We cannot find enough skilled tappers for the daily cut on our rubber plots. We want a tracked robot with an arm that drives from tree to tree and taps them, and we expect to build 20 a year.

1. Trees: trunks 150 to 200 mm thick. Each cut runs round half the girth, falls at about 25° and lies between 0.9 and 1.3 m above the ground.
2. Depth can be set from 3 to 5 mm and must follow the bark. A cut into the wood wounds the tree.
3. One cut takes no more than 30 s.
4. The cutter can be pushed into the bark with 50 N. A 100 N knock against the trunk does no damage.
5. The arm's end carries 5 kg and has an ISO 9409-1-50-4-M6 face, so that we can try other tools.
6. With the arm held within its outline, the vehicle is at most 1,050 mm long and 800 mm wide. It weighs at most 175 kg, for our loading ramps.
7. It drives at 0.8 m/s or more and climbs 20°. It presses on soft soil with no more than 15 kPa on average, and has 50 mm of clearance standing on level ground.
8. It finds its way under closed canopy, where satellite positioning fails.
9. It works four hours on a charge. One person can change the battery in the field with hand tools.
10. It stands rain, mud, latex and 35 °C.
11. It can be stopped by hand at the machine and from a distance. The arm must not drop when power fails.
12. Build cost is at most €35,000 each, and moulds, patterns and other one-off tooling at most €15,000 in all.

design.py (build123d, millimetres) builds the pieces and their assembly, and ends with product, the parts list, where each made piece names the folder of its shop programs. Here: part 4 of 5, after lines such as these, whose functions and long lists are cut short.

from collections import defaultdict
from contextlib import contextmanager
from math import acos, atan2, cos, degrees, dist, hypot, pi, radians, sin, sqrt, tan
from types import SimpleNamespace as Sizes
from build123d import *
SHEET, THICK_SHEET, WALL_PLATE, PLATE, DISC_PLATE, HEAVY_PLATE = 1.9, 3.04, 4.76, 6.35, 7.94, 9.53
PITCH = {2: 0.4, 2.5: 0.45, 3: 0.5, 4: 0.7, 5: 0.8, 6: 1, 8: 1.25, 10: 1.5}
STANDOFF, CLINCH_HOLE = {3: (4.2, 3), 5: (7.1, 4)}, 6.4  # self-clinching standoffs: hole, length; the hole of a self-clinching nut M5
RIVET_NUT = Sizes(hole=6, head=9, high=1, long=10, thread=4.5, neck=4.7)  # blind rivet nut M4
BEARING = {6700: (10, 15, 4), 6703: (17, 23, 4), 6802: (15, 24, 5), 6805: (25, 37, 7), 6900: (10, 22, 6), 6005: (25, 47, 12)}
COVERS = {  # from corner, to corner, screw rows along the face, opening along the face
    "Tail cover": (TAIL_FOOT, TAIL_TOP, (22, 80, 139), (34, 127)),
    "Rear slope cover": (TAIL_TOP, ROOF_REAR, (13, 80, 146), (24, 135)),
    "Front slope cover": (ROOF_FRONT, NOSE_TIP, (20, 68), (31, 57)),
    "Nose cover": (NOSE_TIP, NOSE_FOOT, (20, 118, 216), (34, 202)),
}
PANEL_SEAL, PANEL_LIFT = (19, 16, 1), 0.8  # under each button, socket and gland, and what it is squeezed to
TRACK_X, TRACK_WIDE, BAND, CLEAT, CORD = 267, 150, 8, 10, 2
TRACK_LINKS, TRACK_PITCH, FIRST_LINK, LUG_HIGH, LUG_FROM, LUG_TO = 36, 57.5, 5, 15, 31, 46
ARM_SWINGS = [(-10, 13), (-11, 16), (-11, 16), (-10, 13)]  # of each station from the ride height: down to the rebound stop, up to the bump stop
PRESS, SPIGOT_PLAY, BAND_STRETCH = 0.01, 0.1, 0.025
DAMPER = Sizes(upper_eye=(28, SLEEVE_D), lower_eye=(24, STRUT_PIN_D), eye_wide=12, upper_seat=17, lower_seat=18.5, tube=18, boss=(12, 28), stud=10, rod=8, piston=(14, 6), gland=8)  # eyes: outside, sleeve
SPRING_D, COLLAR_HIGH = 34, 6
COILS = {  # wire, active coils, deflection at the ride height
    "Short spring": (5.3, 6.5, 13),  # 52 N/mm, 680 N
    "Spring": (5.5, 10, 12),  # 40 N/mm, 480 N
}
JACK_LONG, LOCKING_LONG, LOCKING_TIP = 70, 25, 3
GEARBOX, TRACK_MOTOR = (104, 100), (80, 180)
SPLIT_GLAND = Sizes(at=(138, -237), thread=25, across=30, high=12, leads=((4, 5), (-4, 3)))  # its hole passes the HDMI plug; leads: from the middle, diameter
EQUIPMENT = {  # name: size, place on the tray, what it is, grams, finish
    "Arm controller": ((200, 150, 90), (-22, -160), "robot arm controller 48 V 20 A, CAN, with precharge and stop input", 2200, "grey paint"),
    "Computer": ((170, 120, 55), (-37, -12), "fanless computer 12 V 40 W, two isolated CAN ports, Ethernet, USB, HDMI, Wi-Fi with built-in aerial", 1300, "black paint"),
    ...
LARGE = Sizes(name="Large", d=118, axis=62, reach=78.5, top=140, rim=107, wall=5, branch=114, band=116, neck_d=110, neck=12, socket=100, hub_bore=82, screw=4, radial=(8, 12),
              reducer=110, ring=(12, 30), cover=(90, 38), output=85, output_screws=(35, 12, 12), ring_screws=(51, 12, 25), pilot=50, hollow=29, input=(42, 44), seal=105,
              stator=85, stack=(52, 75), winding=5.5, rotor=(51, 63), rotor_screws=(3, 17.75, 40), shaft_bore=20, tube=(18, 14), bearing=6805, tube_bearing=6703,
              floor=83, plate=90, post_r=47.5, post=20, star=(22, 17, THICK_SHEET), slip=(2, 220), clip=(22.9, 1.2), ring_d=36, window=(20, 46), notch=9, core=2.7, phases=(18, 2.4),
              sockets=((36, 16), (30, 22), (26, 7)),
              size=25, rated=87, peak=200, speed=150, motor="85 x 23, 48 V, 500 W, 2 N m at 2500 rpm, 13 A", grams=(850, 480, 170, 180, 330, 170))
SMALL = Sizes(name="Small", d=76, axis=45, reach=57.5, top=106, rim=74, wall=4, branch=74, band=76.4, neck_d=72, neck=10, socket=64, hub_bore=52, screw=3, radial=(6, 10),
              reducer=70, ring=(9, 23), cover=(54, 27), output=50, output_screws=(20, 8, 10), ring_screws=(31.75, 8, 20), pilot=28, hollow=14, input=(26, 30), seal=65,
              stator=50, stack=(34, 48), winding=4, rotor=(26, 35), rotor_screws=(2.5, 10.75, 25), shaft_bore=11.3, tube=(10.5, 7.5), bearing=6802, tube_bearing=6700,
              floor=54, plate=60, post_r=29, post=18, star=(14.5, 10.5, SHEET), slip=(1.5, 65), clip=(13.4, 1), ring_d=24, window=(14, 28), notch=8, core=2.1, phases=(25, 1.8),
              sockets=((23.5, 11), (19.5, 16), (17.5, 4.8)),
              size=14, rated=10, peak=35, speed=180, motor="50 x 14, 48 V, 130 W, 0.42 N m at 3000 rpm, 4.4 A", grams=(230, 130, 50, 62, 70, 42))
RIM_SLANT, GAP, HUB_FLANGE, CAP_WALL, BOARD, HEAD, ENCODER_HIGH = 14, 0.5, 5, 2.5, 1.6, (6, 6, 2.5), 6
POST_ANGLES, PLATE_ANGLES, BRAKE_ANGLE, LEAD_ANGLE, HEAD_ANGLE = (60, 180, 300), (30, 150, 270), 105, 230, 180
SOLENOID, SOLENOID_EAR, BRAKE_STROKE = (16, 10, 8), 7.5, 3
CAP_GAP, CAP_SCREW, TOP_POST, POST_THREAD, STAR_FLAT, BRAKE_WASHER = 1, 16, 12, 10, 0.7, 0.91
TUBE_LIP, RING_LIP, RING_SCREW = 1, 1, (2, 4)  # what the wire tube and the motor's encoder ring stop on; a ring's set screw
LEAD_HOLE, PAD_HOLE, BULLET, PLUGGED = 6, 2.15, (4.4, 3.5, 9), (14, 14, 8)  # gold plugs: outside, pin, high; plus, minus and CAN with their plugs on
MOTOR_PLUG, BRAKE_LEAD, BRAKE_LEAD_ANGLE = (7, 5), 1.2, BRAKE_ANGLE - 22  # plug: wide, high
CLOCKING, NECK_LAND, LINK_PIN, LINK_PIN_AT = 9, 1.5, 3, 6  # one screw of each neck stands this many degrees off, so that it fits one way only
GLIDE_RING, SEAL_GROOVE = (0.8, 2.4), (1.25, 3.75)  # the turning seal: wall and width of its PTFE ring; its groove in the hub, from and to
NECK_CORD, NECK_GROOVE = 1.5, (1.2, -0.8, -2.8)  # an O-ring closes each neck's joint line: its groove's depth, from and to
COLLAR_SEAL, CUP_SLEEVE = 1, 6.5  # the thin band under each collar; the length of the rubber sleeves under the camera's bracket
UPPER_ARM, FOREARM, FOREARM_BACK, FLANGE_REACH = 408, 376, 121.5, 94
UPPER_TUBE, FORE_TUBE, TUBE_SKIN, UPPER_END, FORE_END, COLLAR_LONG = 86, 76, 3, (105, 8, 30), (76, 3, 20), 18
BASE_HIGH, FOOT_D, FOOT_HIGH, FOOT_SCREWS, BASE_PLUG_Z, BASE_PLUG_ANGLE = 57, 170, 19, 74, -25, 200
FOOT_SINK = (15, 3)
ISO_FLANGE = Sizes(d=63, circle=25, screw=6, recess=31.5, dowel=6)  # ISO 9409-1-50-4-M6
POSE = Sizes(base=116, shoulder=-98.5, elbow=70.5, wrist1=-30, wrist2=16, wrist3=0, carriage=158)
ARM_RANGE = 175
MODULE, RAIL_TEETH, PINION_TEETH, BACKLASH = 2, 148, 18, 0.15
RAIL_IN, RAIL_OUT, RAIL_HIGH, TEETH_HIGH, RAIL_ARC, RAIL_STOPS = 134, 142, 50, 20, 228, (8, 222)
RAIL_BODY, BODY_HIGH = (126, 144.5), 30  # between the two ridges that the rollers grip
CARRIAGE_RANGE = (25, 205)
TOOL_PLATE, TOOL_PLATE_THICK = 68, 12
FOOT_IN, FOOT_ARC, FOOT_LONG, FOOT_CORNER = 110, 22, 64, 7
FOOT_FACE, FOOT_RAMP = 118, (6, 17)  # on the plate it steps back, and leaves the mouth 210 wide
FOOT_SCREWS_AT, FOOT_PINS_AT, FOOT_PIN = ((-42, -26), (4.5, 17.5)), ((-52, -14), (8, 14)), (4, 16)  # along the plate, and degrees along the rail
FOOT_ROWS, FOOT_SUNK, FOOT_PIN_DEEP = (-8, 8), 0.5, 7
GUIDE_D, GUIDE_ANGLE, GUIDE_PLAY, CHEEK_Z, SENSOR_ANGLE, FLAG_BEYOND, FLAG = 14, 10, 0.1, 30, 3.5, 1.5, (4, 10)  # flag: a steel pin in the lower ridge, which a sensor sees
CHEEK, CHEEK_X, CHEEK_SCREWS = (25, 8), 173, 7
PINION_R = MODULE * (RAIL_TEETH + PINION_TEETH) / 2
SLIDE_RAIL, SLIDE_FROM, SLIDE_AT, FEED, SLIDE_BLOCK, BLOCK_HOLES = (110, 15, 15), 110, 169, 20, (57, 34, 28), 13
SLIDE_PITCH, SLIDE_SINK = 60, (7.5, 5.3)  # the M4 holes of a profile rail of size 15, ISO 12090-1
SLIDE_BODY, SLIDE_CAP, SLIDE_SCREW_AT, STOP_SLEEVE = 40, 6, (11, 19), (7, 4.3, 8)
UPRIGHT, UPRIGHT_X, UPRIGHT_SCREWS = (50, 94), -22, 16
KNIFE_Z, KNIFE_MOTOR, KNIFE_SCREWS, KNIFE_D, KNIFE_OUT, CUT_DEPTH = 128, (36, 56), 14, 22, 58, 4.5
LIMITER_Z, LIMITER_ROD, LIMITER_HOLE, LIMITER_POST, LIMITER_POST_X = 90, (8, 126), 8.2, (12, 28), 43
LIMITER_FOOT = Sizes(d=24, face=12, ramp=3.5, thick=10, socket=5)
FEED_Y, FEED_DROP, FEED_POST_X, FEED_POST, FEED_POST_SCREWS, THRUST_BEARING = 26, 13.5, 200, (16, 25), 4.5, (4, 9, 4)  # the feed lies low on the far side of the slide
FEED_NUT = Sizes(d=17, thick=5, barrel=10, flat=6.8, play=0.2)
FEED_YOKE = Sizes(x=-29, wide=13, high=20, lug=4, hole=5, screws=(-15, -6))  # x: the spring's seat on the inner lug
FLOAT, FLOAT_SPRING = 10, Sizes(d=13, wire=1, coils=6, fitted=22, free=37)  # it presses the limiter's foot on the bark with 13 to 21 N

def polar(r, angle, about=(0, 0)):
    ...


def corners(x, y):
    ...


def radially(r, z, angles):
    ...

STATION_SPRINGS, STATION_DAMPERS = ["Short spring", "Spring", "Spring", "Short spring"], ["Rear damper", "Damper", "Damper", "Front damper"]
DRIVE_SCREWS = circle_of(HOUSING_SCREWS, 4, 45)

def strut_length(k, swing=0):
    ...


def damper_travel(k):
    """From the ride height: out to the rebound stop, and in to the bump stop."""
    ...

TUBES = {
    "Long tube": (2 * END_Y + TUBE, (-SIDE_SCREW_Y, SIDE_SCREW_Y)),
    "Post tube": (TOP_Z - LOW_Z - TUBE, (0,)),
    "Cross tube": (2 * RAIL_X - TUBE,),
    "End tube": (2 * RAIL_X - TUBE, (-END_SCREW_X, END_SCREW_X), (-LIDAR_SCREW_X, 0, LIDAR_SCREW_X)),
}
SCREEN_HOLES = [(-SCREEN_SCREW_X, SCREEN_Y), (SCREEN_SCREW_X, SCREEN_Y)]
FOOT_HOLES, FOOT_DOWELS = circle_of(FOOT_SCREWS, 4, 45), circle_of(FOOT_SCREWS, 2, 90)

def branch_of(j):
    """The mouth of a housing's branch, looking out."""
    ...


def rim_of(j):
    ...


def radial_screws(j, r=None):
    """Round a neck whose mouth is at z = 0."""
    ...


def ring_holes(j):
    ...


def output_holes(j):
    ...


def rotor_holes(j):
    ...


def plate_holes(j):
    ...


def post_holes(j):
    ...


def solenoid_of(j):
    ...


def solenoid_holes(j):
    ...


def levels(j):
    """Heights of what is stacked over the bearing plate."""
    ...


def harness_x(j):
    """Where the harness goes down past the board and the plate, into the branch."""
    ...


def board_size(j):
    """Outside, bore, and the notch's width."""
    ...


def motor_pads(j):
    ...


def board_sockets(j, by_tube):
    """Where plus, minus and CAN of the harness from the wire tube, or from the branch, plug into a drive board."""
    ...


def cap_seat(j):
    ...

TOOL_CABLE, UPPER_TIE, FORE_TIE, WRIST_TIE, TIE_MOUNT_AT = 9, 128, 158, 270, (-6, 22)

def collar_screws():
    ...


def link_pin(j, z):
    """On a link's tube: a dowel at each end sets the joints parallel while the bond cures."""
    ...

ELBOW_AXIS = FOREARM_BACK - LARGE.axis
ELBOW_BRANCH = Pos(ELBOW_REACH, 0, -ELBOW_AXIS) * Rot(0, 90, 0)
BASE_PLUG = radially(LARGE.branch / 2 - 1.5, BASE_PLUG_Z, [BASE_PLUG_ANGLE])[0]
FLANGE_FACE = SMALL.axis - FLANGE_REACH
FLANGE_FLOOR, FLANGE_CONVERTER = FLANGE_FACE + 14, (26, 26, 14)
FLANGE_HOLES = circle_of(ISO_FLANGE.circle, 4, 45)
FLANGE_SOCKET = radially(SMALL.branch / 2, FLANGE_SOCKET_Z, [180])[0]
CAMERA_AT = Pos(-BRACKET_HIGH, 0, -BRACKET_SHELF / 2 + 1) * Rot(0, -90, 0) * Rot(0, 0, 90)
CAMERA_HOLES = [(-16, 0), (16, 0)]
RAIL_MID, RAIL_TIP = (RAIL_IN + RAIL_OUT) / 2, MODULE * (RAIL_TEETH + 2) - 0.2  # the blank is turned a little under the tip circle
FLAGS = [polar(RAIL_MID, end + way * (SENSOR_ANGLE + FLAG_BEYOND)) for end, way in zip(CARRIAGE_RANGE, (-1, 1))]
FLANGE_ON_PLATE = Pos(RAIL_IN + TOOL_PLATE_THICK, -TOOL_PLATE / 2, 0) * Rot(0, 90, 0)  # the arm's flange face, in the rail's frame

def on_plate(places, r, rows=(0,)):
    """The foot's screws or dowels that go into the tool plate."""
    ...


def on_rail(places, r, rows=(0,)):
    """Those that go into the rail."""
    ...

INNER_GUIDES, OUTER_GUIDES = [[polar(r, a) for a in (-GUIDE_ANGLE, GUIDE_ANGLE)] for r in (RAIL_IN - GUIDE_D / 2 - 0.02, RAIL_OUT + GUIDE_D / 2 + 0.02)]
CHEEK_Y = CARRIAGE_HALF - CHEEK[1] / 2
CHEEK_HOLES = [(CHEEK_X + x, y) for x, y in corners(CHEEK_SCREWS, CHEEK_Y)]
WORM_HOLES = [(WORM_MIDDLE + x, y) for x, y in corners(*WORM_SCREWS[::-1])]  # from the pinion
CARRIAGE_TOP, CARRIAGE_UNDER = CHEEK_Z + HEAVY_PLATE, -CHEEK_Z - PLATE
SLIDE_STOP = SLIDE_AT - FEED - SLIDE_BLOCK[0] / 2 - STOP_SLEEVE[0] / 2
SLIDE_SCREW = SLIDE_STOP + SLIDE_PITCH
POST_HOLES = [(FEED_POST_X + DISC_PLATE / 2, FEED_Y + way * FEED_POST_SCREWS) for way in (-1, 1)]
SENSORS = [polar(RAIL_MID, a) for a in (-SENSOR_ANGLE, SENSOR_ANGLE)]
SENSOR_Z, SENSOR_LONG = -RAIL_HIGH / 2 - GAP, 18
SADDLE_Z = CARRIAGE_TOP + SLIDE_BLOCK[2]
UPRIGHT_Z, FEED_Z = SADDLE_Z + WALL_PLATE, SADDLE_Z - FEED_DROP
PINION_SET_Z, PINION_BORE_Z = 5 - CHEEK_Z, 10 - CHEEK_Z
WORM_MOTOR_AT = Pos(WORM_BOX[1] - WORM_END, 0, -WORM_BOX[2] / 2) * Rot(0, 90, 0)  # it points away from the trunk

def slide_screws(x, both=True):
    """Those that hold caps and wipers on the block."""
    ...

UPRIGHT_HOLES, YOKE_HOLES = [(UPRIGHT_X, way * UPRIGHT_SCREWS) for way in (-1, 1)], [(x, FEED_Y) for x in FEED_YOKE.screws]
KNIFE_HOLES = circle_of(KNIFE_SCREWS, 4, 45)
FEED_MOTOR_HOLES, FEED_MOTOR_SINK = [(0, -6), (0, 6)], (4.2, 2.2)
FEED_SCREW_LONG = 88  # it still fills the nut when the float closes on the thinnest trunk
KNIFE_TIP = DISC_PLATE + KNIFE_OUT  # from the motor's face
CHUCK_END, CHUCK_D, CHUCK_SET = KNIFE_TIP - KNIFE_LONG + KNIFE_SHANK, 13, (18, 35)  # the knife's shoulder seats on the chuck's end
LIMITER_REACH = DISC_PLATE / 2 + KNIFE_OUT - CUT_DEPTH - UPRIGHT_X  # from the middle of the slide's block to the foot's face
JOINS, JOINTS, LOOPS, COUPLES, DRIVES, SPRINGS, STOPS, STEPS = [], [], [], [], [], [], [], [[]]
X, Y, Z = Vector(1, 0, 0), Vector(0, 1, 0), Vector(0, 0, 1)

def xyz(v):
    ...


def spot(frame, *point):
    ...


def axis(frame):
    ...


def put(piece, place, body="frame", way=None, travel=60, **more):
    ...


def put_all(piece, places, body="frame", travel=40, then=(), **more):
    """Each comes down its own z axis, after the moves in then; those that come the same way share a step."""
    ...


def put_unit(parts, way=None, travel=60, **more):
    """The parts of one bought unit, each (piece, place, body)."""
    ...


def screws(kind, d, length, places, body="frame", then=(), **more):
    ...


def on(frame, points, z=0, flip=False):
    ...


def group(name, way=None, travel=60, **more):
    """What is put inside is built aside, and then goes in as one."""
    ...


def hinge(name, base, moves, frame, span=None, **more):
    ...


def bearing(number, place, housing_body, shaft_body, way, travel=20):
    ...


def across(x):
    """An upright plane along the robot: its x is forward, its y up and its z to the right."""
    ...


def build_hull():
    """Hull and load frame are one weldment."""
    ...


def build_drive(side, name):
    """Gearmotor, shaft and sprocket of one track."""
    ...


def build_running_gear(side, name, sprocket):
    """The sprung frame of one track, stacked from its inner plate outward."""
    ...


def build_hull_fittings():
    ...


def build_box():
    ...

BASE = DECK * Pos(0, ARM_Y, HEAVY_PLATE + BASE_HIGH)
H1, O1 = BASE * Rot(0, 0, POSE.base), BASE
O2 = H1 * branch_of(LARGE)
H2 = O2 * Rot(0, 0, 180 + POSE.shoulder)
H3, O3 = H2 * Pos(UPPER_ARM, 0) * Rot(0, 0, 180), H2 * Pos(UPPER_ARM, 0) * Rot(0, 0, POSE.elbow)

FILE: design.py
H4 = O3 * Pos(FOREARM, 0, SMALL.axis - ELBOW_AXIS) * Rot(0, 180, 0)
O4 = H4 * Rot(0, 0, 180 + POSE.wrist1)
H5 = O4 * branch_of(SMALL).inverse()
O5 = H5 * Rot(0, 0, 180 + POSE.wrist2)
H6 = O5 * branch_of(SMALL).inverse()
O6 = H6 * Rot(0, 0, POSE.wrist3)
RING = O6 * Pos(0, 0, FLANGE_FACE) * FLANGE_ON_PLATE.inverse()
CARRIAGE = RING * Rot(0, 0, POSE.carriage)
LINKS = ["frame", "shoulder", "upper arm", "forearm", "wrist 1", "wrist 2", "tool"]
AXES = {  # sizes, housing's frame and body, output's frame and body, angle from the joint's zero
    "J1": (LARGE, H1, LINKS[1], O1, LINKS[0], POSE.base - 90), "J2": (LARGE, H2, LINKS[2], O2, LINKS[1], POSE.shoulder), "J3": (LARGE, H3, LINKS[2], O3, LINKS[3], POSE.elbow),
    "J4": (SMALL, H4, LINKS[3], O4, LINKS[4], POSE.wrist1), "J5": (SMALL, H5, LINKS[4], O5, LINKS[5], POSE.wrist2), "J6": (SMALL, H6, LINKS[5], O6, LINKS[6], POSE.wrist3),
}


def seal_neck(j, mouth, body):
    put(f"{j.name} neck O-ring", mouth * Pos(0, 0, sum(NECK_GROOVE[1:]) / 2), body, in_place="opened")


def build_joint(name, way):
    """One joint, built on the bench from its housing, and then put on the arm."""
    j, case, body, output, driven, angle = AXES[name]
    z, up, rotor, star, pin, size = levels(j), axis(case), f"{name} rotor", f"{name} brake star", f"{name} brake pin", j.name
    with group(name, way, 40):
        housing = put(f"{size} housing", case, body)
        stator, windings = put_unit([(f"{size} stator", case, body), (f"{size} windings", case, body)], -up, j.floor + 5)
        with group(f"{name} gear", -up, j.top):
            gear, gear_out, wave = put_unit([(f"{size} reducer housing", case, body), (f"{size} reducer output", output, driven), (f"{size} reducer input", case, rotor)])
            shaft = put(f"{size} rotor shaft", case, rotor, up)
            magnets = put(f"{size} rotor", case, rotor, up)
            screws("Cap screw", *j.rotor_screws[::2], on(case, rotor_holes(j), j.stack[1] + 1), rotor)
        screws("Black cap screw", j.screw, j.ring_screws[2], on(case, ring_holes(j), j.ring[0], True), body)
        plate = put(f"{size} bearing plate", case, body, up, 70)
        screws("Cap screw", j.screw, 4 * j.screw, on(case, plate_holes(j), j.plate), body)
        bushes = put_all(f"{size} lead bush", on(case, motor_pads(j), j.plate), body, 60)
        outer, inner = bearing(j.bearing, case * Pos(0, 0, j.plate - BEARING[j.bearing][2]), body, rotor, up, 60)  # an anvil backs the shaft through the reducer's bore
        with group(f"{name} hub", -up, j.top):
            hub = put(f"{size} output hub", output, driven)
            tube = put(f"{size} wire tube", output, driven, up, 20)
            liner = put(f"{size} harness bush", output, driven, -up, 20)
            put(f"{size} O-ring", output * Pos(0, 0, sum(SEAL_GROOVE) / 2), driven, in_place="opened")
            put(f"{size} glide ring", output, driven, in_place="opened")  # the gap before it is packed with grease against grit
            seal_neck(j, output, driven)
        screws("Black cap screw", j.screw, j.output_screws[2], on(output, output_holes(j), 0, True), driven)
        stack = [put(f"{size} brake {piece}", case * Pos(0, 0, level), star if piece == "star" else rotor, up)
                 for piece, level in (("washer", z.washer), ("star", z.star), ("washer", z.star_top), ("spring", z.spring))]
        put(f"{size} brake circlip", case * Pos(0, 0, z.clip), rotor, in_place="opened")
        put(f"{size} motor encoder", case * Pos(0, 0, z.lower_ring), rotor, up)
        screws("Set screw", *RING_SCREW, [case * radially((BEARING[j.bearing][0] - 1) / 2 + RING_SCREW[1], (z.lower_ring + z.shaft_top) / 2, [90])[0]], rotor)
        plunger = case * solenoid_of(j) * Pos(0, 0, SOLENOID[2] / 2) * Rot(0, 90, 0)
        brake = put_unit([("Brake solenoid", case * solenoid_of(j), body), ("Brake pin", plunger, pin)], up)
        screws("Cap screw", 2, 6, on(case, solenoid_holes(j), j.plate + 1.5), body)
        put_all(f"{size} standoff", on(case, post_holes(j), j.plate), body)
        with group(f"{name} board", up):  # the leads of motor and brake hang out over the rim, and lie in its notches as it comes down
            board, head = put(f"{size} drive board", case * Pos(0, 0, z.board), body), polar(j.ring_d / 2 - 1.5, HEAD_ANGLE)
            plus, minus, bus = zip(board_sockets(j, True), board_sockets(j, False))
            soldered = put_all("Read head", on(case, [head], z.board, True) + on(case, [head], z.board + BOARD), body)
            sockets = put_all("Board socket", on(case, [*motor_pads(j), *plus], z.board + BOARD), body)
            soldered += put_all("Board pin", on(case, minus, z.board + BOARD), body)
        with group(f"{name} motor plug", up, 8):  # from above, in plain sight, as is the brake's
            plug = put(f"{size} motor plug", case * Pos(0, 0, z.plug), body)
            pins = put_all("Lead pin", on(case, motor_pads(j), z.plug), body, 12)
        put(f"{size} output encoder", case * Pos(0, 0, z.upper_ring), driven, up)
        screws("Set screw", *RING_SCREW, [case * radially((BEARING[j.tube_bearing][0] - PRESS) / 2 + RING_SCREW[1], z.upper_ring + ENCODER_HIGH / 2, [90])[0]], driven)
        put_all(f"{size} top standoff", on(case, post_holes(j), z.board + BOARD), body)
    JOINS.extend([[stator, housing, "glue"], [magnets, shaft, "glue"], [tube, hub, "press"], [liner, tube, "press"], [outer, plate, "press"], [inner, shaft, "press"],
                  *[[bush, plate, "press"] for bush in bushes], *[[part, board, "solder"] for part in soldered + sockets],
                  *[join for lead, socket in zip(pins, sockets) for join in ([lead, plug, "glue"], [lead, socket, "press"])]])
    base, moves = sorted((body, driven), key=LINKS.index)
    hinge(name, base, moves, case, [-ARM_RANGE - angle, ARM_RANGE - angle])
    hinge(rotor, body, rotor, case)
    hinge(star, rotor, star, case * Pos(0, 0, z.star), holds_by=[stack[2], stack[1]])
    JOINTS.append({"name": pin, "type": "slide", "on": body, "moves": pin, "at": spot(plunger, 0, 0, 0), "axis": xyz(-axis(plunger)), "range": [0, BRAKE_STROKE]})
    COUPLES.append({"follows": rotor, "drive": name, "ratio": 100 if moves == body else -100, "between": [wave, gear_out], "unit": True})
    # The reducers' rated torques are given here; they bear 140 and 14 N m on average. At full stretch the tool asks 100 N m of J2.
    # In the cut, with 17 N on the floating limiter and 12 N along the bark, J4 takes 10.5 N m at most, J5 and J6 6.5.
    DRIVES.append({"joint": name, "by": [stator, magnets], "rated": j.rated, "peak": j.peak, "speed": j.speed, "brake": True})
    DRIVES.append({"joint": pin, "by": brake, "rated": 3, "peak": 6, "speed": 100})


def close_joint(name):
    """On the arm, once the harness is plugged in."""
    j, case, body, output, driven, angle = AXES[name]
    z, up, size = levels(j), axis(case), j.name
    with group(f"{name} cable plate", up):
        plate = put(f"{size} cable plate", case * Pos(0, 0, z.plate), body)
        outer, inner = bearing(j.tube_bearing, case * Pos(0, 0, z.plate + 0.4), body, driven, up)
    JOINS.append([outer, plate, "press"])
    put(f"{size} cap gasket", case * Location(rim_of(j)), body, up)
    put(f"{size} cap", case, body, up)
    if name == "J6":
        put_all("Cap screw sleeve", on(case, post_holes(j), (cap_seat(j) + j.top - CUP_SLEEVE) / 2), body)
        with group("wrist camera", up):
            bracket = put("Camera bracket", case * Pos(0, 0, j.top), body)
            JOINS.append([put("Tie mount", case * Pos(*TIE_MOUNT_AT, j.top + SHEET), body, up), bracket, "glue"])  # by its own adhesive pad
            seat = case * Pos(0, 0, j.top) * CAMERA_AT
            put_unit([(piece, seat, body) for piece in ("Wrist camera", "Camera plug")], axis(seat))
            screws("Button screw", 3, 6, on(seat, CAMERA_HOLES, -SHEET, True), body)
        screws("Black button screw", 3, 25, on(case, post_holes(j), j.top + SHEET), body)
    else:
        put_all(f"{size} cap screw seal", on(case, post_holes(j), cap_seat(j) + (PANEL_LIFT - PANEL_SEAL[2]) / 2), body)
        screws("Black button screw", j.screw, CAP_SCREW, on(case, post_holes(j), cap_seat(j) + PANEL_LIFT), body)


def fasten(j, mouth, body, band):
    """The radial screws of a neck, and the band that hides and seals them."""
    screws("Black sunk screw", j.screw, j.radial[1], [mouth * p for p in radial_screws(j)], body)
    put(f"{j.name} {band} band", mouth, body, in_place="opened")


def build_link(j, name, first, last, body):
    """A tube with a bonded and pinned end for each of two mouths."""
    thick = (UPPER_END if j is LARGE else FORE_END)[1]
    with group(name, axis(first), 30):
        tube = put(name, first * Pos(0, 0, thick), body)
        for mouth in (first, last):
            end = put(f"{j.name} tube end", mouth, body, -axis(mouth))
            pin, = put_all("Dowel 3x6", [mouth * link_pin(j, thick + LINK_PIN_AT) * Pos(0, 0, -2 * TUBE_SKIN - 0.05)], body)
            JOINS.extend([[end, tube, "glue"], [pin, end, "press"]])
            seal_neck(j, mouth, body)


def build_arm():
    put("Arm base", BASE, way=Z)
    screws("Cap screw", 8, 25, on(BASE, FOOT_HOLES, FOOT_HIGH - FOOT_SINK[1] - BASE_HIGH))
    build_joint("J1", Z)
    fasten(LARGE, O1, "frame", "black")
    put_unit([(piece, BASE * BASE_PLUG, "frame") for piece in ("Base socket", "Base plug")], axis(BASE * BASE_PLUG), 20)
    build_joint("J2", axis(O2))
    fasten(LARGE, O2, "shoulder", "orange")
    mouths = [H2 * branch_of(LARGE), H3 * branch_of(LARGE)]
    build_link(LARGE, "Upper arm tube", *mouths, "upper arm")
    fasten(LARGE, mouths[0], "upper arm", "collar")
    build_joint("J3", axis(mouths[0]))
    fasten(LARGE, mouths[1], "upper arm", "collar")
    for mouth in mouths:
        for turn in (-44.8, 135.2):
            half = mouth * Rot(0, 0, turn)
            put("Collar half", half, "upper arm", Plane(half).y_dir, 48)
        screws("Sunk screw", 3, 10, [mouth * p for p in collar_screws()], "upper arm")
    put("Elbow", O3, "forearm", -axis(O3), 30)
    fasten(LARGE, O3, "forearm", "orange")
    mouths = [O3 * ELBOW_BRANCH, H4 * branch_of(SMALL)]
    build_link(SMALL, "Forearm tube", *mouths, "forearm")
    fasten(SMALL, mouths[0], "forearm", "black")
    build_joint("J4", axis(mouths[0]))
    fasten(SMALL, mouths[1], "forearm", "black")
    build_joint("J5", -axis(O4))
    fasten(SMALL, O4, "wrist 1", "orange")
    build_joint("J6", -axis(O5))
    fasten(SMALL, O5, "wrist 2", "black")
    with group("flange", -axis(O6), 30):
        flange = put("Tool flange", O6, "tool")
        JOINS.append([put("Flange converter", O6 * Pos(0, 0, FLANGE_FLOOR), "tool", axis(O6)), flange, "glue"])  # with thermal adhesive
    fasten(SMALL, O6, "tool", "black")
    put_all("Flange socket", [O6 * FLANGE_SOCKET], "tool")
    JOINS.append([put("Dowel 6x16", O6 * Pos(-ISO_FLANGE.circle, 0, FLANGE_FACE - 7), "tool", -axis(O6), 20), flange, "press"])
    for name in AXES:
        close_joint(name)
    for tie, place, body, tube in (("Upper cable tie", UPPER_TIE_AT, "upper arm", "Upper arm tube-1"), ("Forearm cable tie", FORE_TIE_AT, "forearm", "Forearm tube-1"),
                                   ("Wrist cable tie", WRIST_TIE_AT, "wrist 2", "Small housing-3")):
        JOINS.append([put(tie, place, body, in_place="tied"), tube, "tie"])


UPPER_TIE_AT = H2 * Pos(UPPER_TIE, 0, LARGE.axis) * Rot(0, -90, 0) * Rot(0, 0, -25)
FORE_TIE_AT = O3 * Pos(FORE_TIE, 0, -ELBOW_AXIS) * Rot(0, -90, 0)
WRIST_TIE_AT = O5 * Pos(0, 0, -SMALL.neck - 2.5) * Rot(180, 0, 0) * Rot(0, 0, WRIST_TIE)
SLIDE = CARRIAGE * Pos(SLIDE_AT, 0)
SPINDLE = SLIDE * Pos(UPRIGHT_X + DISC_PLATE / 2, 0, KNIFE_Z) * Rot(0, -90, 0) * Rot(0, 0, -90)
LIMITER = SLIDE * Pos(-LIMITER_REACH, 0, LIMITER_Z) * Rot(0, 90, 0)
FEED_MOTOR = CARRIAGE * Pos(FEED_POST_X + DISC_PLATE, FEED_Y, FEED_Z) * Rot(0, -90, 0) * Rot(0, 0, 90)
TRAVEL_MOTOR = CARRIAGE * Pos(PINION_R, 0, CARRIAGE_UNDER)

def build_guides(side, name, face, long):
    for k, place in enumerate(on(CARRIAGE, INNER_GUIDES + OUTER_GUIDES, side * CHEEK_Z, side > 0)):
        put_unit([("Guide hub", place, "carriage"), ("Guide roller", place, body := f"{name} guide {k + 1}")], axis(place), 20)
        hinge(body, "carriage", body, place)
    for kind, points in (("Black button screw", INNER_GUIDES), ("Black sunk screw", OUTER_GUIDES)):
        screws(kind, 4, long, on(CARRIAGE, points, face, side < 0), "carriage")


def build_tool():
    up, out = axis(RING), Plane(CARRIAGE).x_dir
    upright = lambda x, y, z: CARRIAGE * Pos(0, y, z) * across(x)
    plate = RING * FLANGE_ON_PLATE
    with group("tool plate", -axis(O6), 20):
        flange_plate = put("Tool plate", plate, "tool")
        JOINS.extend([pin, flange_plate, "press"] for pin in put_all("Dowel 4x16", [RING * p for p in on_plate(FOOT_PINS_AT, RAIL_IN + FOOT_PIN_DEEP)], "tool"))
    screws("Cap screw", 6, 16, on(plate, FLANGE_HOLES, 6.5 - TOOL_PLATE_THICK, True), "tool")
    with group("ring tool", -axis(O6), 20):
        rail = put("Rail", RING, "tool")
        put("Rail foot", RING, "tool", up)
        JOINS.extend([pin, rail, "press"] for pin in put_all("Dowel 4x16", [RING * p for p in on_rail(FOOT_PINS_AT, RAIL_BODY[0] + FOOT_PIN_DEEP)], "tool"))
        screws("Sunk screw", 5, 25, [RING * p for p in on_rail(FOOT_SCREWS_AT, FOOT_IN + FOOT_SUNK, FOOT_ROWS)], "tool")
        screws("Black cap screw", 4, 8, on(RING, [polar(RAIL_MID, a) for a in RAIL_STOPS], RAIL_HIGH / 2), "tool")
        JOINS.extend([pin, rail, "press"] for pin in put_all("Dowel 4x10", on(RING, FLAGS, FLAG[1] + 0.1 - RAIL_HIGH / 2, True), "tool"))
        mesh = 180 + 180 / PINION_TEETH + POSE.carriage * RAIL_TEETH / PINION_TEETH  # turns a gap to the rail's tooth
        pinion_at = CARRIAGE * Pos(PINION_R, 0) * Rot(0, 0, mesh)
        with group("lower carriage", -up, 90):
            put("Lower carriage plate", CARRIAGE * Pos(0, 0, -CHEEK_Z), "carriage")
            put_all("Cheek", on(CARRIAGE, [(CHEEK_X, -CHEEK_Y), (CHEEK_X, CHEEK_Y)]), "carriage")
            screws("Sunk screw", 3, 12, on(CARRIAGE, CHEEK_HOLES, CARRIAGE_UNDER, True), "carriage")
            build_guides(-1, "lower", CARRIAGE_UNDER, 12)
            put_all("Limit sensor", on(CARRIAGE, SENSORS, SENSOR_Z, True), "carriage")
            put_all("Sensor nut", on(CARRIAGE, SENSORS, CARRIAGE_UNDER, True), "carriage")
            motor = put_unit([("Travel gearbox", TRAVEL_MOTOR, "carriage"), ("Travel motor shaft", TRAVEL_MOTOR * Rot(0, 0, mesh), "pinion"), ("Travel motor", TRAVEL_MOTOR * WORM_MOTOR_AT, "carriage")], -up, 30)
            screws("Sunk screw", 3, 10, on(TRAVEL_MOTOR, WORM_HOLES, PLATE), "carriage")
            pinion = put("Pinion", pinion_at, "pinion", up, 20)
            screws("Set screw", 4, 6, [pinion_at * p for p in radially(8.5, PINION_SET_Z, [0])], "pinion")
        with group("upper carriage", up, 40):
            top = put("Upper carriage plate", CARRIAGE * Pos(0, 0, CHEEK_Z), "carriage")
            JOINS.append([put("Pinion bush", CARRIAGE * Pos(PINION_R, 0, CHEEK_Z), "carriage", -up, 15), top, "press"])
            build_guides(1, "upper", CARRIAGE_TOP, 16)
        screws("Sunk screw", 3, 16, on(CARRIAGE, CHEEK_HOLES, CARRIAGE_TOP), "carriage")
        seat, sunk = CARRIAGE * Pos(0, 0, CARRIAGE_TOP), SLIDE_RAIL[2] - SLIDE_SINK[1]
        block = seat * Pos(SLIDE_AT, 0)
        guide, *runner = put_unit([("Slide rail", seat, "carriage"), ("Slide block", block, "knife slide"),
                                   *[(f"{end} slide {piece}", block * Rot(0, 0, turn), "knife slide") for piece in ("cap", "wiper") for end, turn in (("Outer", 0), ("Inner", 180))]], up)
        screws("Cap screw", 4, 16, on(seat, [(SLIDE_SCREW, 0)], sunk), "carriage", aside={part: xyz(out * (-FEED - 5)) for part in runner})
        screws("Black cap screw", 2, 12, [block * p for p in slide_screws(SLIDE_BLOCK[0] / 2)], "knife slide")
        sleeve = put("Slide stop", seat * Pos(SLIDE_STOP, 0, sunk), "carriage", up, 20)
        screws("Black cap screw", 4, 25, on(seat, [(SLIDE_STOP, 0)], sunk + STOP_SLEEVE[2]), "carriage")
        spring_at = upright(SLIDE_AT + FEED_YOKE.x, FEED_Y, FEED_Z)
        with group("knife head", up):
            put("Saddle", SLIDE * Pos(0, 0, SADDLE_Z), "knife slide")
            put("Knife upright", upright(SLIDE_AT + UPRIGHT_X, 0, UPRIGHT_Z), "knife slide", up)
            screws("Sunk screw", 4, 16, on(SLIDE, UPRIGHT_HOLES, SADDLE_Z, True), "knife slide")
            put("Limiter post", SLIDE * Pos(LIMITER_POST_X, 0, UPRIGHT_Z), "knife slide", up)
            screws("Black sunk screw", 4, 12, on(SLIDE, [(LIMITER_POST_X, 0)], SADDLE_Z, True), "knife slide")
            yoke = put("Feed yoke", SLIDE * Pos(FEED_YOKE.x, FEED_Y, SADDLE_Z), "knife slide", -up)
            screws("Cap screw", 3, 10, on(SLIDE, YOKE_HOLES, UPRIGHT_Z), "knife slide")
            with group("float", -up, 30):  # squeezed together between two fingers; the spring then holds both in the yoke
                nut = put("Feed nut", spring_at * Pos(0, 0, FLOAT_SPRING.fitted), "feed nut")
                spring = put("Float spring", spring_at, "knife slide", -out, 30)
        screws("Button screw", 4, 10, on(SLIDE, corners(BLOCK_HOLES, BLOCK_HOLES), UPRIGHT_Z), "knife slide")
        with group("feed drive", out, 90):
            put("Feed post", upright(FEED_POST_X + DISC_PLATE / 2, FEED_Y, CARRIAGE_TOP), "carriage")
            feed = put_unit([("Feed motor", FEED_MOTOR, "carriage"), ("Feed screw", FEED_MOTOR, "feed screw")], out, 90)  # the screw is greased; the saddle keeps the chips off it
            screws("Cap screw", 2, 10, on(FEED_MOTOR, FEED_MOTOR_HOLES, DISC_PLATE - FEED_MOTOR_SINK[1]), "carriage")
            thrust = FEED_MOTOR * Pos(0, 0, DISC_PLATE)
            put_unit([("Thrust bearing seat", thrust, "carriage"), ("Thrust bearing race", thrust, "feed screw")], -out, 90)
            for k in (0, 1):  # locked against each other
                put("Thin nut M4", thrust * Pos(0, 0, THRUST_BEARING[2] + 2 * k), "feed screw", -out, 90)
        screws("Cap screw", 3, 16, on(CARRIAGE, POST_HOLES, CHEEK_Z, True), "carriage")
        with group("limiter", -out, LIMITER_ROD[1]):
            foot = put("Limiter foot", LIMITER, "knife slide")
            JOINS.append([put("Limiter rod", LIMITER * Pos(0, 0, LIMITER_FOOT.thick - LIMITER_FOOT.socket), "knife slide", out, 15), foot, "glue"])  # with retaining compound
        screws("Black cap screw", 4, 8, on(SLIDE, [(LIMITER_POST_X, 0)], LIMITER_Z + LIMITER_ROD[0] / 2 + 8), "knife slide")
        spindle = put_unit([("Knife motor", SPINDLE, "knife slide"), ("Knife motor shaft", SPINDLE, "knife")], out, 30)
        screws("Black sunk screw", 3, 12, on(SPINDLE, KNIFE_HOLES, DISC_PLATE), "knife slide")
        put("Chuck", SPINDLE, "knife", -out, 25)
        put("Knife", SPINDLE * Pos(0, 0, KNIFE_TIP), "knife", -out, 20)
        screws("Set screw", 4, 4, [SPINDLE * radially(CHUCK_D / 2, z, [0])[0] for z in CHUCK_SET], "knife")
    screws("Sunk screw", 5, 25, [RING * p for p in on_plate(FOOT_SCREWS_AT, FOOT_FACE + FOOT_SUNK, FOOT_ROWS)], "tool")
    hinge("carriage", "tool", "carriage", RING, [a - POSE.carriage for a in CARRIAGE_RANGE])  # the end stops stand 3.5 degrees further on
    hinge("pinion", "carriage", "pinion", pinion_at)
    # The ranges of feed and feed screw are for an open float. Once bark or stop holds the slide, the controller lets the nut go FLOAT further in, which closes the float.
    JOINTS.append({"name": "feed", "type": "slide", "on": "carriage", "moves": "feed nut", "at": spot(block, 0, 0, 8), "axis": xyz(-out), "range": [-FEED, FEED]})
    JOINTS.append({"name": "float", "type": "slide", "on": "feed nut", "moves": "knife slide", "at": spot(spring_at, 0, 0, 0), "axis": xyz(out), "range": [0, FLOAT]})
    STOPS.extend([{"joint": "feed", "at": FEED, "between": [runner[-1], sleeve]}, *[{"joint": "float", "at": end, "between": [yoke, nut]} for end in (0, FLOAT)]])
    SPRINGS.append({"copy": spring, "from": ["knife slide", spot(spring_at, 0, 0, 0)], "to": ["feed nut", spot(spring_at, 0, 0, FLOAT_SPRING.fitted)]})
    hinge("feed screw", "carriage", "feed screw", FEED_MOTOR, [way * 360 * FEED / PITCH[4] for way in (-1, 1)])
    hinge("knife", "knife slide", "knife", SPINDLE)
    COUPLES.append({"follows": "pinion", "drive": "carriage", "ratio": RAIL_TEETH / PINION_TEETH, "between": [pinion, rail]})
    COUPLES.append({"follows": "feed", "drive": "feed screw", "ratio": -PITCH[4] / 360, "between": [nut, feed[1]]})
    DRIVES.append({"joint": "carriage", "by": motor[:2], "rated": 8, "peak": 12, "speed": 7.3})  # after friction 54 N at the knife, where the cut and the limiter ask 12; half a turn in 25 s
    DRIVES.append({"joint": "feed screw", "by": feed, "rated": 0.04, "peak": 0.1, "speed": 2580})  # 80 N at 5 mm a second; the thread locks itself, and the slide floats on it
    # The knife cuts at 6.9 m/s and 0.07 a tooth, with 4.4 N at its rim. Its teeth strike at 200 Hz, far above the ring's two lowest modes, 25 to 75 Hz along the cut.
    # At the rail's far end the knife gives 0.01 mm to the newton.
    DRIVES.append({"joint": "knife", "by": spindle, "rated": 0.048, "peak": 0.12, "speed": 36000})


def build_robot():
    build_hull()
    for side, name in ((1, "right"), (-1, "left")):
        build_running_gear(side, name, build_drive(side, name))
    build_hull_fittings()
    build_box()
    build_arm()
    build_tool()


# ================================================================ the list of pieces
ALU, STEEL, SHAFT_STEEL, STAINLESS, CASTING = "aluminium 6061-T6", "mild steel S235", "steel C45", "stainless steel 304", "aluminium A356"
ORANGE, BLACK, BRIGHT, DARK = "#f28c28 paint", "#24262a paint", "aluminium", "#222327 paint"
FOAM = "foam"  # closed-cell EPDM


def made(folder, material, finish, **more):
    return {"folder": folder, "material": material, "finish": finish, **more}


def bought(what, material, finish, grams, *threads, **more):
    return {"bought": what, "material": material, "finish": finish, "grams": grams, **({"threads": [t for some in threads for t in some]} if threads else {}), **more}


def thread(d, points, z0, z1, male=False, pitch=None):
    return [{"male": male, "d": d, "pitch": pitch or PITCH[d], "from": [x, y, z0], "to": [x, y, z1]} for x, y in points]


def damper_unit(k):
    return f"hydraulic coil-over damper, {strut_length(k, ARM_SWINGS[k][0]):.0f} between eyes, stroke {sum(damper_travel(k)):.1f}, with PTFE-lined eyes, rebound stop and polyurethane bump stop"


def joint_pieces(j):
    size, folder, middle = j.name, j.name.lower(), [(0, 0)]
    gear = f"strain wave reducer, high-torque hollow unit {j.size} with crossed roller bearing, 100 to 1, {j.rated} N m, {j.reducer} x {j.input[1] - HUB_FLANGE}"
    motor, ring = f"frameless torque motor {j.motor}", f"magnetic encoder ring {j.ring_d} on a hub tapped M{RING_SCREW[0]}"
    tapped_ring = lambda bore, z: [{**thread(RING_SCREW[0], middle, 0, 0)[0], "from": [0, j.ring_d / 2, z], "to": [0, bore / 2, z]}]
    return {
        f"{size} housing": made(f"{folder}_housing", CASTING, ORANGE),
        f"{size} output hub": made(f"{folder}_output_hub", ALU, BRIGHT),
        f"{size} wire tube": made(f"{folder}_wire_tube", ALU, BRIGHT),
        f"{size} rotor shaft": made(f"{folder}_rotor_shaft", "aluminium 7075-T6", BRIGHT),
        f"{size} bearing plate": made(f"{folder}_bearing_plate", ALU, BRIGHT),
        f"{size} brake star": made(f"{folder}_brake_star", STAINLESS, "stainless steel"),
        f"{size} brake washer": made(f"{folder}_brake_washer", "phosphor bronze", "bronze"),
        f"{size} brake spring": bought(f"wave spring {BEARING[j.bearing][0] - GAP} x {2 * j.star[1] - 2:g}, {j.slip[1]} N at {j.slip[0]} high, free {2 * j.slip[0]:g}", "spring steel", "blackened steel", j.slip[0]),
        f"{size} brake circlip": bought(f"external circlip DIN 471 {BEARING[j.bearing][0] - 1} x {j.clip[1]}", "spring steel", "blackened steel", j.clip[1], flexible=True),
        f"{size} drive board": made(f"{folder}_drive_board", "FR4", "green"),
        f"{size} cable plate": made(f"{folder}_cable_plate", ALU, BRIGHT),
        f"{size} cap": made(f"{folder}_cap", "PA12", "#2b2d31 plastic"),
        f"{size} cap gasket": made(f"{folder}_cap_gasket", FOAM, "black rubber"),
        f"{size} black band": made(f"{folder}_band", "rubber EPDM", "black rubber"),
        f"{size} orange band": made(f"{folder}_band", "rubber EPDM", "#f28c28 plastic"),
        f"{size} tube end": made(f"{folder}_tube_end", ALU, BRIGHT if j is LARGE else ORANGE),
        f"{size} reducer housing": bought(gear, "alloy steel", "grey steel", j.grams[0]),
        f"{size} reducer output": bought(gear, "bearing steel", "bright steel", j.grams[1], thread(j.screw, output_holes(j), HUB_FLANGE, HUB_FLANGE + 2 * j.screw + 1)),
        f"{size} reducer input": bought(gear, "alloy steel", "bright steel", j.grams[2], thread(j.rotor_screws[0], rotor_holes(j), j.input[1], j.input[1] - 3 * j.rotor_screws[0] - 0.5)),
        f"{size} stator": bought(motor, "laminated silicon steel", "steel", j.grams[3]),
        f"{size} windings": bought(motor, "copper, potted", "copper", j.grams[4]),
        f"{size} rotor": bought(motor, "steel ring with neodymium magnets", "nickel", j.grams[5]),
        f"{size} motor encoder": bought(f"{ring}, incremental", "steel", "blackened steel", round(j.ring_d / 2), tapped_ring(BEARING[j.bearing][0] - 1, (ENCODER_HIGH - RING_LIP) / 2)),
        f"{size} output encoder": bought(f"{ring}, absolute 18 bit", "steel", "blackened steel", round(j.ring_d / 2), tapped_ring(BEARING[j.tube_bearing][0], ENCODER_HIGH / 2)),
        **{f"{size} {name}": bought(f"hexagon standoff M{j.screw} x {long}, male and female", "brass", "brass", j.screw, thread(j.screw, middle, 0, -j.screw - 2, True),
                                    thread(j.screw, middle, long, long - POST_THREAD)) for name, long in (("standoff", j.post), ("top standoff", TOP_POST))},
        f"{size} harness bush": bought(f"nylon cable bush for a {j.tube[1]} mm hole", "PA6", "black plastic", 0.3),
        f"{size} lead bush": bought(f"nylon cable bush for a {LEAD_HOLE} mm hole", "PA6", "black plastic", 0.3),
        f"{size} O-ring": {"bought": f"ORING {j.seal}x2", "material": "rubber NBR", "finish": "black rubber"},
        f"{size} neck O-ring": {"bought": f"ORING {j.socket - 2 * NECK_CORD:g}x{NECK_CORD}", "material": "rubber NBR", "finish": "black rubber"},
        f"{size} glide ring": bought(f"rotary glide ring, graphite-filled PTFE, for a bore of {j.reducer}, {GLIDE_RING[1]} x {GLIDE_RING[0]}", "PTFE", "black plastic", round(j.reducer / 80, 1), flexible=True),
        f"{size} cap screw seal": bought(f"flat sealing washer {2 * j.screw} x {j.screw} x {PANEL_SEAL[2]}", "rubber EPDM", "black rubber", 0.05),
        f"{size} motor plug": made(f"{folder}_motor_plug", "PA12", "white plastic"),
    }


MIDDLE = [(0, 0)]
PANEL_THREAD = thread(16, MIDDLE, 0, -10, True, 1)
TRACK_DRIVE = "right-angle brushless gear motor 48 V 750 W, 30 to 1, 60 N m, with encoder and spring brake"
LIDAR, MONITOR, STOP_BUTTON = "16-line lidar 12 V 8 W, Ethernet", "7 inch monitor 12 V with stand and VGA plug", "metal emergency stop button 16 mm, 26 mm head, twist release, 2 NC, for panels to 6"
STEREO_CAMERA = "stereo camera 5 V, with USB plug"
SOLENOID_UNIT, GUIDE_UNIT, SLIDE_UNIT = "brake solenoid 48 V 3 W, spring-extended, stroke 3, with a lead and a three-pole plug", "flanged track roller 14 on a hub tapped M4", "rail guide 15, 28 high, 110 long, with block"
TRAVEL_UNIT, FEED_DRIVE = "worm gear motor 24 V 10 rpm, 1 N m, 46 x 32, shaft 6 mm, with encoder", "gear motor 16 mm 24 V 3 W, 430 rpm, with encoder and M4 lead screw"
KNIFE_UNIT, CONNECTOR = "brushless spindle motor 36 mm 24 V 30 W, 6000 rpm, 0.048 N m, with two sealed ball bearings and built-in driver", "circular connector 25 mm, 48 V 25 A and CAN, keyed plug and socket, entry thread M16 x 1.5"
PIECES = {
    "Hull pan": made("hull_pan", STEEL, BLACK), "Hull roof": made("hull_roof", STEEL, BLACK), "Hull side": made("hull_side", "structural steel S355", BLACK),
    **{name: made(name.lower().replace(" ", "_"), STEEL, BLACK) for name in (*COVERS, "Switch plate", *TUBES, "Bearer", "Battery rail", "Battery runner", "Battery stop", "Driver plate")},
    **{f"{name} gasket": made(f"{name} gasket".lower().replace(" ", "_"), FOAM, "black rubber") for name in (*COVERS, "Switch", "Deck", "Side", "End")},
    "Equipment tray": made("equipment_tray", ALU, BRIGHT), "Arm tie": made("arm_tie", ALU, DARK),
    "Side plate": made("side_plate", ALU, BRIGHT), "Swing arm": made("swing_arm", ALU, BRIGHT), "Front swing arm": made("front_swing_arm", ALU, BRIGHT),
    "Strut pin": made("strut_pin", "alloy steel 42CrMo4", "zinc steel"), "Anchor spacer": made("anchor_spacer", ALU, DARK), "Pivot spacer": made("pivot_spacer", ALU, DARK),
    **{name: bought(damper_unit(k), "steel", DARK, 120) for k, name in enumerate(STATION_DAMPERS)},
    **{f"{name} rod": bought(damper_unit(k), "steel", "chrome", 40, thread(DAMPER.tube, MIDDLE, *DAMPER.boss, True, 1),
                             thread(DAMPER.stud, MIDDLE, DAMPER.boss[0], DAMPER.boss[0] + DAMPER.stud + 2, False, 1)) for k, name in enumerate(STATION_DAMPERS)},
    "Spring collar": bought("preload collar M18 x 1, 34 across, for a coil-over damper", "aluminium", DARK, 10, thread(DAMPER.tube, MIDDLE, DAMPER.lower_seat - COLLAR_HIGH, DAMPER.lower_seat, False, 1)),
    "Damper eye": bought("screw-in damper eye M10 x 1, PTFE-lined bore 16", "steel", "blackened steel", 32, thread(DAMPER.stud, MIDDLE, DAMPER.boss[0], DAMPER.boss[0] + DAMPER.stud, True, 1)),
    "Idler yoke": made("idler_yoke", ALU, DARK),
    "Locking screw": bought(f"brass-tipped set screw M6 x {LOCKING_LONG}", "stainless steel", "stainless steel", 4, thread(6, MIDDLE, 0, LOCKING_TIP - LOCKING_LONG, True)),
    **{name: made(name.lower().replace(" ", "_"), "spring steel", "#b01e1e paint") for name in COILS},
    **{name: made(name.lower().replace(" ", "_"), "rubber NR", "black rubber") for name in ("Road wheel tyre", "Idler tyre")},
    "Wheel hub": made("wheel_hub", ALU, DARK), "Wheel axle": made("wheel_axle", "alloy steel 42CrMo4", "zinc steel"),
    "Road wheel": made("road_wheel", ALU, BRIGHT, inside=DARK), "Idler": made("idler", ALU, BRIGHT, inside=DARK), "Roller": made("roller", ALU, BRIGHT), "Roller collar": made("roller_collar", ALU, BRIGHT),
    "Stub axle": made("stub_axle", SHAFT_STEEL, "blackened steel"), "Front pivot": made("front_pivot", SHAFT_STEEL, "blackened steel"),
    "Long sleeve": made("long_sleeve", "stainless steel 303", "stainless steel"), "Pin sleeve": made("pin_sleeve", ALU, DARK),
    "Tension block": made("tension_block", ALU, BRIGHT), "Sprocket": made("sprocket", STEEL, BLACK),
    "Inner sprocket pin": made("inner_sprocket_pin", SHAFT_STEEL, "blackened steel"), "Outer sprocket pin": made("outer_sprocket_pin", SHAFT_STEEL, "blackened steel"),
    "Bearing housing": made("bearing_housing", ALU, DARK), "Drive shaft": made("drive_shaft", "alloy steel 42CrMo4", "blackened steel"),
    "Side panel": made("side_panel", "acrylic", "#0b0b0d plastic"), "End panel": made("end_panel", "acrylic", "#0b0b0d plastic"), "Deck panel": made("deck_panel", "acrylic", "#0b0b0d plastic"),
    "Deck spacer": made("deck_spacer", ALU, BRIGHT), "Arm plate": made("arm_plate", ALU, BRIGHT), "Lidar plate": made("lidar_plate", ALU, BRIGHT),
    **joint_pieces(LARGE), **joint_pieces(SMALL),
    "Arm base": made("arm_base", ALU, DARK), "Elbow": made("elbow", CASTING, ORANGE), "Tool flange": made("tool_flange", ALU, DARK),
    "Upper arm tube": made("upper_arm_tube", ALU, ORANGE), "Forearm tube": made("forearm_tube", ALU, ORANGE), "Collar half": made("collar_half", "PA12", "#2b2d31 plastic"),
    "Camera bracket": made("camera_bracket", STAINLESS, "grey steel"),
    "Large collar band": made("collar_band", "rubber EPDM", "black rubber"), "Cap screw sleeve": bought(f"rubber sealing sleeve 6 x 3 x {CUP_SLEEVE}", "rubber EPDM", "black rubber", 0.2),
    "Lead pin": bought("gold plug 3.5 mm, 35 A, with solder cup", "brass", "gold", 0.9),
    **{name: made(name.lower().replace(" ", "_"), ALU, BRIGHT) for name in ("Rail", "Rail foot", "Tool plate", "Upper carriage plate", "Lower carriage plate", "Cheek", "Saddle", "Knife upright", "Feed post", "Feed yoke")},
    "Pinion": made("pinion", "brass C360", "brass"), "Chuck": made("chuck", "stainless steel 303", "blackened steel"), "Float spring": made("float_spring", STAINLESS, "stainless steel"),
    "Feed nut": made("feed_nut", "brass C360", "brass", threads=thread(4, MIDDLE, FLOAT - FLOAT_SPRING.fitted, FEED_NUT.thick)),
    **{f"Thrust bearing {part}": bought("thrust ball bearing F4-9M, 4 x 9 x 4", "stainless steel", "stainless steel", 0.7) for part in ("seat", "race")}, "Thin nut M4": {"bought": "ISO4035 M4"},
    "Knife": made("knife", "stainless steel 420", "bright steel"), "Limiter foot": made("limiter_foot", "stainless steel 303", "stainless steel"),
    "Limiter rod": made("limiter_rod", "stainless steel 303", "blackened steel"), "Limiter post": made("limiter_post", "stainless steel 303", "blackened steel"),
    "Track": bought(f"endless corded rubber track {TRACK_WIDE} x {TRACK_PITCH} x {TRACK_LINKS}, with drive and guide lugs", "rubber NR", "#38383a rubber", 5200),
    "Track gearmotor": bought(TRACK_DRIVE, "aluminium", "grey paint", 6200, *[thread(8, DRIVE_SCREWS, way * GEARBOX[1] / 2, way * (GEARBOX[1] / 2 - 16)) for way in (-1, 1)]),
    "Track gearmotor output": bought(TRACK_DRIVE, "alloy steel", "bright steel", 600),
    "Track driver": bought("brushless servo driver 48 V 20 A, 40 A peak, CAN, with brake output", "aluminium", DARK, 420),
    "Battery": bought("lithium iron phosphate battery pack 48 V 30 Ah with protection circuit, thermistor, 100 A fuse, switch input, separate charge input, finger-proof socket and handle", "steel", "blue paint", 14500),
    "Battery plug": bought("keyed finger-proof battery plug 110 A, with four auxiliary contacts 20 A", "PC", "grey plastic", 45),
    **{name: bought(what, "aluminium", finish, grams) for name, (size, place, what, grams, finish) in EQUIPMENT.items()},
    **{f"Bearing {number} {part} ring": {"bought": f"BEARING {number}"} for number in BEARING if number > 6800 or number < 6700 for part in ("outer", "inner")},
    **{f"Bearing {number} {part} ring": bought("thin ball bearing {}-2RS, {} x {} x {}".format(number, *BEARING[number]), "bearing steel", "bright steel", grams)
       for number, grams in ((6700, 1), (6703, 2)) for part in ("outer", "inner")},
    "Board socket": bought("gold socket 3.5 mm, 35 A, with solder tail", "brass", "gold", 0.6), "Board pin": bought("gold plug 3.5 mm, 35 A, with solder tail", "brass", "gold", 0.7),
    "Flange converter": bought("potted DC converter 48 V to 24 V 2 A, fused and short-circuit proof, with plugs and CAN led through", "aluminium", DARK, 22),
    "Pivot bush": bought("flanged composite bush 20 x 23 x 11.5", "steel backed PTFE", "grey steel", 12), "Pinion bush": bought("flanged composite bush 6 x 8 x 4", "steel backed PTFE", "grey steel", 1),
    "Shaft seal": bought("rotary shaft seal 30 x 47 x 7", "rubber NBR", "black rubber", 12), "Circlip": bought("external circlip DIN 471 25 x 1.2", "spring steel", "blackened steel", 2, flexible=True),
    "Drive key": bought("parallel key DIN 6885 A 6 x 6 x 40", "steel C45", "bright steel", 11),
    **{f"Lock nut M{d}": {"bought": f"ISO7040 M{d}", "finish": "stainless steel"} for d in (8, 10)}, "Washer M10": {"bought": "ISO7089 M10"},
    **{f"Dowel {size}": {"bought": f"ISO2338 {size}"} for size in ("3x6", "4x10", "4x16", "6x16")},
    **{f"Diamond pin {d}x{long}": bought(f"diamond locating pin {d} x {long}, press-in shank r6", "stainless steel", "stainless steel", grams) for d, long, grams in ((4, 10, 0.8), (6, 16, 2.8))},
    "Wing screw": bought("wing screw DIN 316 M4 x 16", "stainless steel", "stainless steel", 4, thread(4, MIDDLE, 0, -16, True)),
    **{f"Clinch standoff M{d}": {"bought": f"STANDOFF M{d}x{long}"} for d, (bore, long) in STANDOFF.items()}, "Clinch nut M5": {"bought": "CLINCH M5"}, "Sensor nut": {"bought": "ISO4035 M4x0.5"},
    "Rivet nut M4": bought("blind rivet nut M4, flat head, sheet 0.5-3, steel", "zinc steel", "zinc steel", 1.4, thread(4, MIDDLE, RIVET_NUT.thread - RIVET_NUT.long, -RIVET_NUT.long)),
    **{f"{end} edge trim": bought(f"rubber edge trim for 6 mm plate, {long} long", "rubber EPDM", "black rubber", 4) for end, long in (("Front", 238), ("Rear", 186))},
    "Panel seal": bought("flat sealing washer 19 x 16 x 1", "rubber NBR", "black rubber", 0.1),
    "Blanking plug": bought("rubber blanking plug for a 5 mm hole in 2 mm sheet", "rubber EPDM", "black rubber", 0.1),
    "Ferrite sleeve": bought("clip-on ferrite sleeve for 5 mm cable", "ferrite", "black plastic", 9),
    "Drain valve": bought("duckbill drain valve for an 8 mm hole in 3 mm sheet", "rubber EPDM", "black rubber", 0.6),
    "Slide stop": bought("spacer sleeve 7 x 4.3 x 8", "stainless steel", "stainless steel", 1.5),
    "Lidar screw": bought("countersunk screw 1/4-20 x 1/2", "stainless steel", "stainless steel", 4, thread(6.35, MIDDLE, -3.5, -12.7, True, 1.27)),
    "Panel nut": bought("panel nut M16 x 1", "brass", "nickel", 3, thread(16, MIDDLE, 0, 3, False, 1)),
    "Stop button": bought(STOP_BUTTON, "stainless steel", "stainless steel", 22, PANEL_THREAD), "Stop mushroom": bought(STOP_BUTTON, "aluminium", "#c8202c plastic", 10),
    "Push button": bought("panel push button 16 mm, latching, 24 V", "stainless steel", "stainless steel", 18, PANEL_THREAD),
    "Charge socket": bought("circular panel socket 16 mm, 3 pins, 125 V 7 A, with dust cap", "zinc", "nickel", 24, PANEL_THREAD),
    "Cable gland": bought("cable gland M16 x 1.5, long thread, cable 4.5 to 10 mm", "PA6", "black plastic", 7, thread(16, MIDDLE, 0, -12, True, 1.5)),
    "Split gland": bought("split cable gland M25 x 1.5, IP65, with slit seals for one 5 mm and one 3 mm cable", "PA6", "black plastic", 12, thread(SPLIT_GLAND.thread, MIDDLE, 0, -12, True, 1.5)),
    "Split gland nut": bought("gland locknut M25 x 1.5", "PA6", "black plastic", 2.5, thread(SPLIT_GLAND.thread, MIDDLE, 0, 5, False, 1.5)),
    "Split gland seal": bought("flat sealing washer 30 x 25 x 1", "rubber NBR", "black rubber", 0.3),
    "Reset button": bought("panel push button 16 mm, momentary, 24 V", "stainless steel", "black paint", 18, PANEL_THREAD),
    "End pad": bought("self-adhesive mounting pad 32 x 20 x 1", "PVC", "#cbbfa8 plastic", 0.4),
    "Gland nut": bought("gland locknut M16 x 1.5", "PA6", "black plastic", 1.3, thread(16, MIDDLE, 0, 5, False, 1.5)), "Battery gauge": bought("snap-in battery gauge 48 V, front sealed to IP65", "ABS", "black plastic", 18),
    "Lidar base": bought(LIDAR, "aluminium", BRIGHT, 400, thread(6.35, MIDDLE, 0, 9, False, 1.27)), "Lidar window": bought(LIDAR, "PC", "#1d2412 plastic", 310), "Lidar top": bought(LIDAR, "aluminium", BRIGHT, 120),
    "Screen": bought(MONITOR, "ABS", "#26262a plastic", 380, thread(4, [(x, 0) for x, y in SCREEN_HOLES], 0, 8)), "Screen glass": bought(MONITOR, "glass", "#101014 plastic", 60),
    "Screen plug": bought(MONITOR, "PVC", "#1846b4 plastic", 20), "Video adapter": bought("HDMI to VGA adapter 5 V", "ABS", "white plastic", 30),
    "Brake solenoid": bought(SOLENOID_UNIT, "steel", "zinc steel", 8), "Brake pin": bought(SOLENOID_UNIT, "steel", "bright steel", 1),
    "Read head": bought("magnetic encoder read head 3.3 V, SPI", "epoxy", "black plastic", 0.2),
    "Base socket": bought(CONNECTOR, "zinc", "black paint", 60, thread(16, MIDDLE, 0, -9, True, 1.5)), "Base plug": bought(CONNECTOR, "zinc", "nickel", 60),
    "Flange socket": bought("circular socket M8 x 1, 8 poles, 24 V 2 A", "brass", "nickel", 8, thread(8, MIDDLE, 0, -6, True, 1)),
    "Upper cable tie": bought("cable tie 3.6 x 370", "PA6", "black plastic", 1.5, flexible=True), "Forearm cable tie": bought("cable tie 3.6 x 300", "PA6", "black plastic", 1.2, flexible=True),
    "Wrist cable tie": bought("cable tie 3.6 x 300", "PA6", "black plastic", 1.2, flexible=True), "Tie mount": bought("self-adhesive cable tie mount 19 x 19", "ABS", "white plastic", 0.8),
    "Wrist camera": bought(STEREO_CAMERA, "ABS", "white plastic", 60, thread(3, CAMERA_HOLES, 0, 6)), "Camera plug": bought(STEREO_CAMERA, "PVC", "black plastic", 2),

    "Guide hub": bought(GUIDE_UNIT, "stainless steel", "stainless steel", 4, thread(4, MIDDLE, 0, 8)), "Guide roller": bought(GUIDE_UNIT, "bearing steel", "bright steel", 12),
    "Travel gearbox": bought(TRAVEL_UNIT, "zinc", "zinc", 95, thread(3, WORM_HOLES, 0, -5)), "Travel motor": bought(TRAVEL_UNIT, "steel", DARK, 75),
    "Travel motor shaft": bought(TRAVEL_UNIT, "steel", "bright steel", 8),
    "Limit sensor": bought("inductive sensor M4 x 0.5, 24 V, range 1 mm", "stainless steel", "stainless steel", 1.5, thread(4, MIDDLE, 0, 14, True, 0.5)),
    "Slide rail": bought(SLIDE_UNIT, "bearing steel", "bright steel", 160),
    **{f"{end} slide {part}": bought(SLIDE_UNIT, "acetal", finish, grams) for end in ("Inner", "Outer") for part, finish, grams in (("cap", "#1e9a6e plastic", 4), ("wiper", "#a02020 plastic", 1))},
    "Slide block": bought(SLIDE_UNIT, "bearing steel", "grey steel", 165, thread(4, corners(BLOCK_HOLES, BLOCK_HOLES), SLIDE_BLOCK[2], SLIDE_BLOCK[2] - 7),
                          [{**thread(2, MIDDLE, 0, 0)[0], "from": spot(p, 0, 0, 0), "to": spot(p, 0, 0, -8)} for p in slide_screws(SLIDE_BODY / 2)]),
    "Feed motor": bought(FEED_DRIVE, "steel", "blackened steel", 28, thread(2, FEED_MOTOR_HOLES, 0, -5)),
    "Feed screw": bought(FEED_DRIVE, "steel", "blackened steel", 9, thread(4, MIDDLE, 10, FEED_SCREW_LONG, True)),
    "Knife motor": bought(KNIFE_UNIT, "steel", "nickel", 240, thread(3, KNIFE_HOLES, 0, -6)), "Knife motor shaft": bought(KNIFE_UNIT, "steel", "bright steel", 8),
}


# ================================================================ cables
CABLES, BEND = [], 3.2  # bends, in cable diameters
TERMINAL_HIGH, BUS_WIRE = 8, 2
HARNESS = ("red plastic", "black rubber", "yellow plastic")  # plus, minus, and the twisted pair of the CAN bus


def cable(d, stops, finish="black rubber"):
    """Through (body, point) or (body, point, direction)."""
    points, through = [Vector(stop[1]) for stop in stops], []
    for k, (body, point, *way) in enumerate(stops):
        before, after = points[k] - points[max(k - 1, 0)], points[min(k + 1, len(points) - 1)] - points[k]
        way = Vector(way[0]) if way else before * after.length ** 2 + after * before.length ** 2 if before.length and after.length else before + after
        through.append([body, xyz(points[k]), xyz(way.normalized())])
    CABLES.append({"d": d, "finish": finish, "through": through})


def run(d, body, frame, *points):
    """The stops of straight runs with round bends, from corner to corner."""
    points = [Vector(spot(frame, *p)) for p in points]
    ways = [(b - a).normalized() for a, b in zip(points, points[1:])]
    stops = [(body, points[0], ways[0])]
    for corner, come, go in zip(points[1:], ways, ways[1:]):
        half = radians(come.get_angle(go)) / 2
        lead = BEND * d * tan(half)
        if (corner - come * lead - stops[-1][1]).length > 0.5:
            stops.append((body, corner - come * lead, come))
        stops.append((body, corner + (go - come).normalized() * BEND * d * (1 / cos(half) - 1), come + go))
        stops.append((body, corner + go * lead, go))
    return stops + [(body, points[-1], ways[-1])] * ((points[-1] - stops[-1][1]).length > 0.5)


def backward(stops):
    return [(body, point, -way) for body, point, way in stops[::-1]]


def brake_socket(j):
    """On top of the board, by its lead's notch."""
    return polar(board_size(j)[0] / 2 - 9, BRAKE_LEAD_ANGLE)


def harness_lane(j, k):
    """The wires lie side by side."""
    return (k - 1) * (j.core + 0.2)


def harness_leg(name, by_tube, k, d):
    """One wire from a joint's board out through its wire tube, where it twists, or through its branch."""
    j, case, body, output, driven, angle = AXES[name]
    z, socket, top, y = levels(j), board_sockets(j, by_tube)[k], j.top - CAP_WALL - d / 2 - 0.8, harness_lane(j, k)
    start = [(*socket, z.board + BOARD + PLUGGED[k]), (*socket, top)]
    if by_tube:
        lane = spot(case.inverse() * output, 0, y, 0)[:2]
        return run(d, body, case, *start, (*lane, top), (*lane, z.upper_ring)) + [(driven, Vector(spot(output, 0, y, 0)), -axis(case))]
    return run(d, body, case, *start, (harness_x(j), y, top), (harness_x(j), y, j.axis), (j.reach - j.neck, y, j.axis))
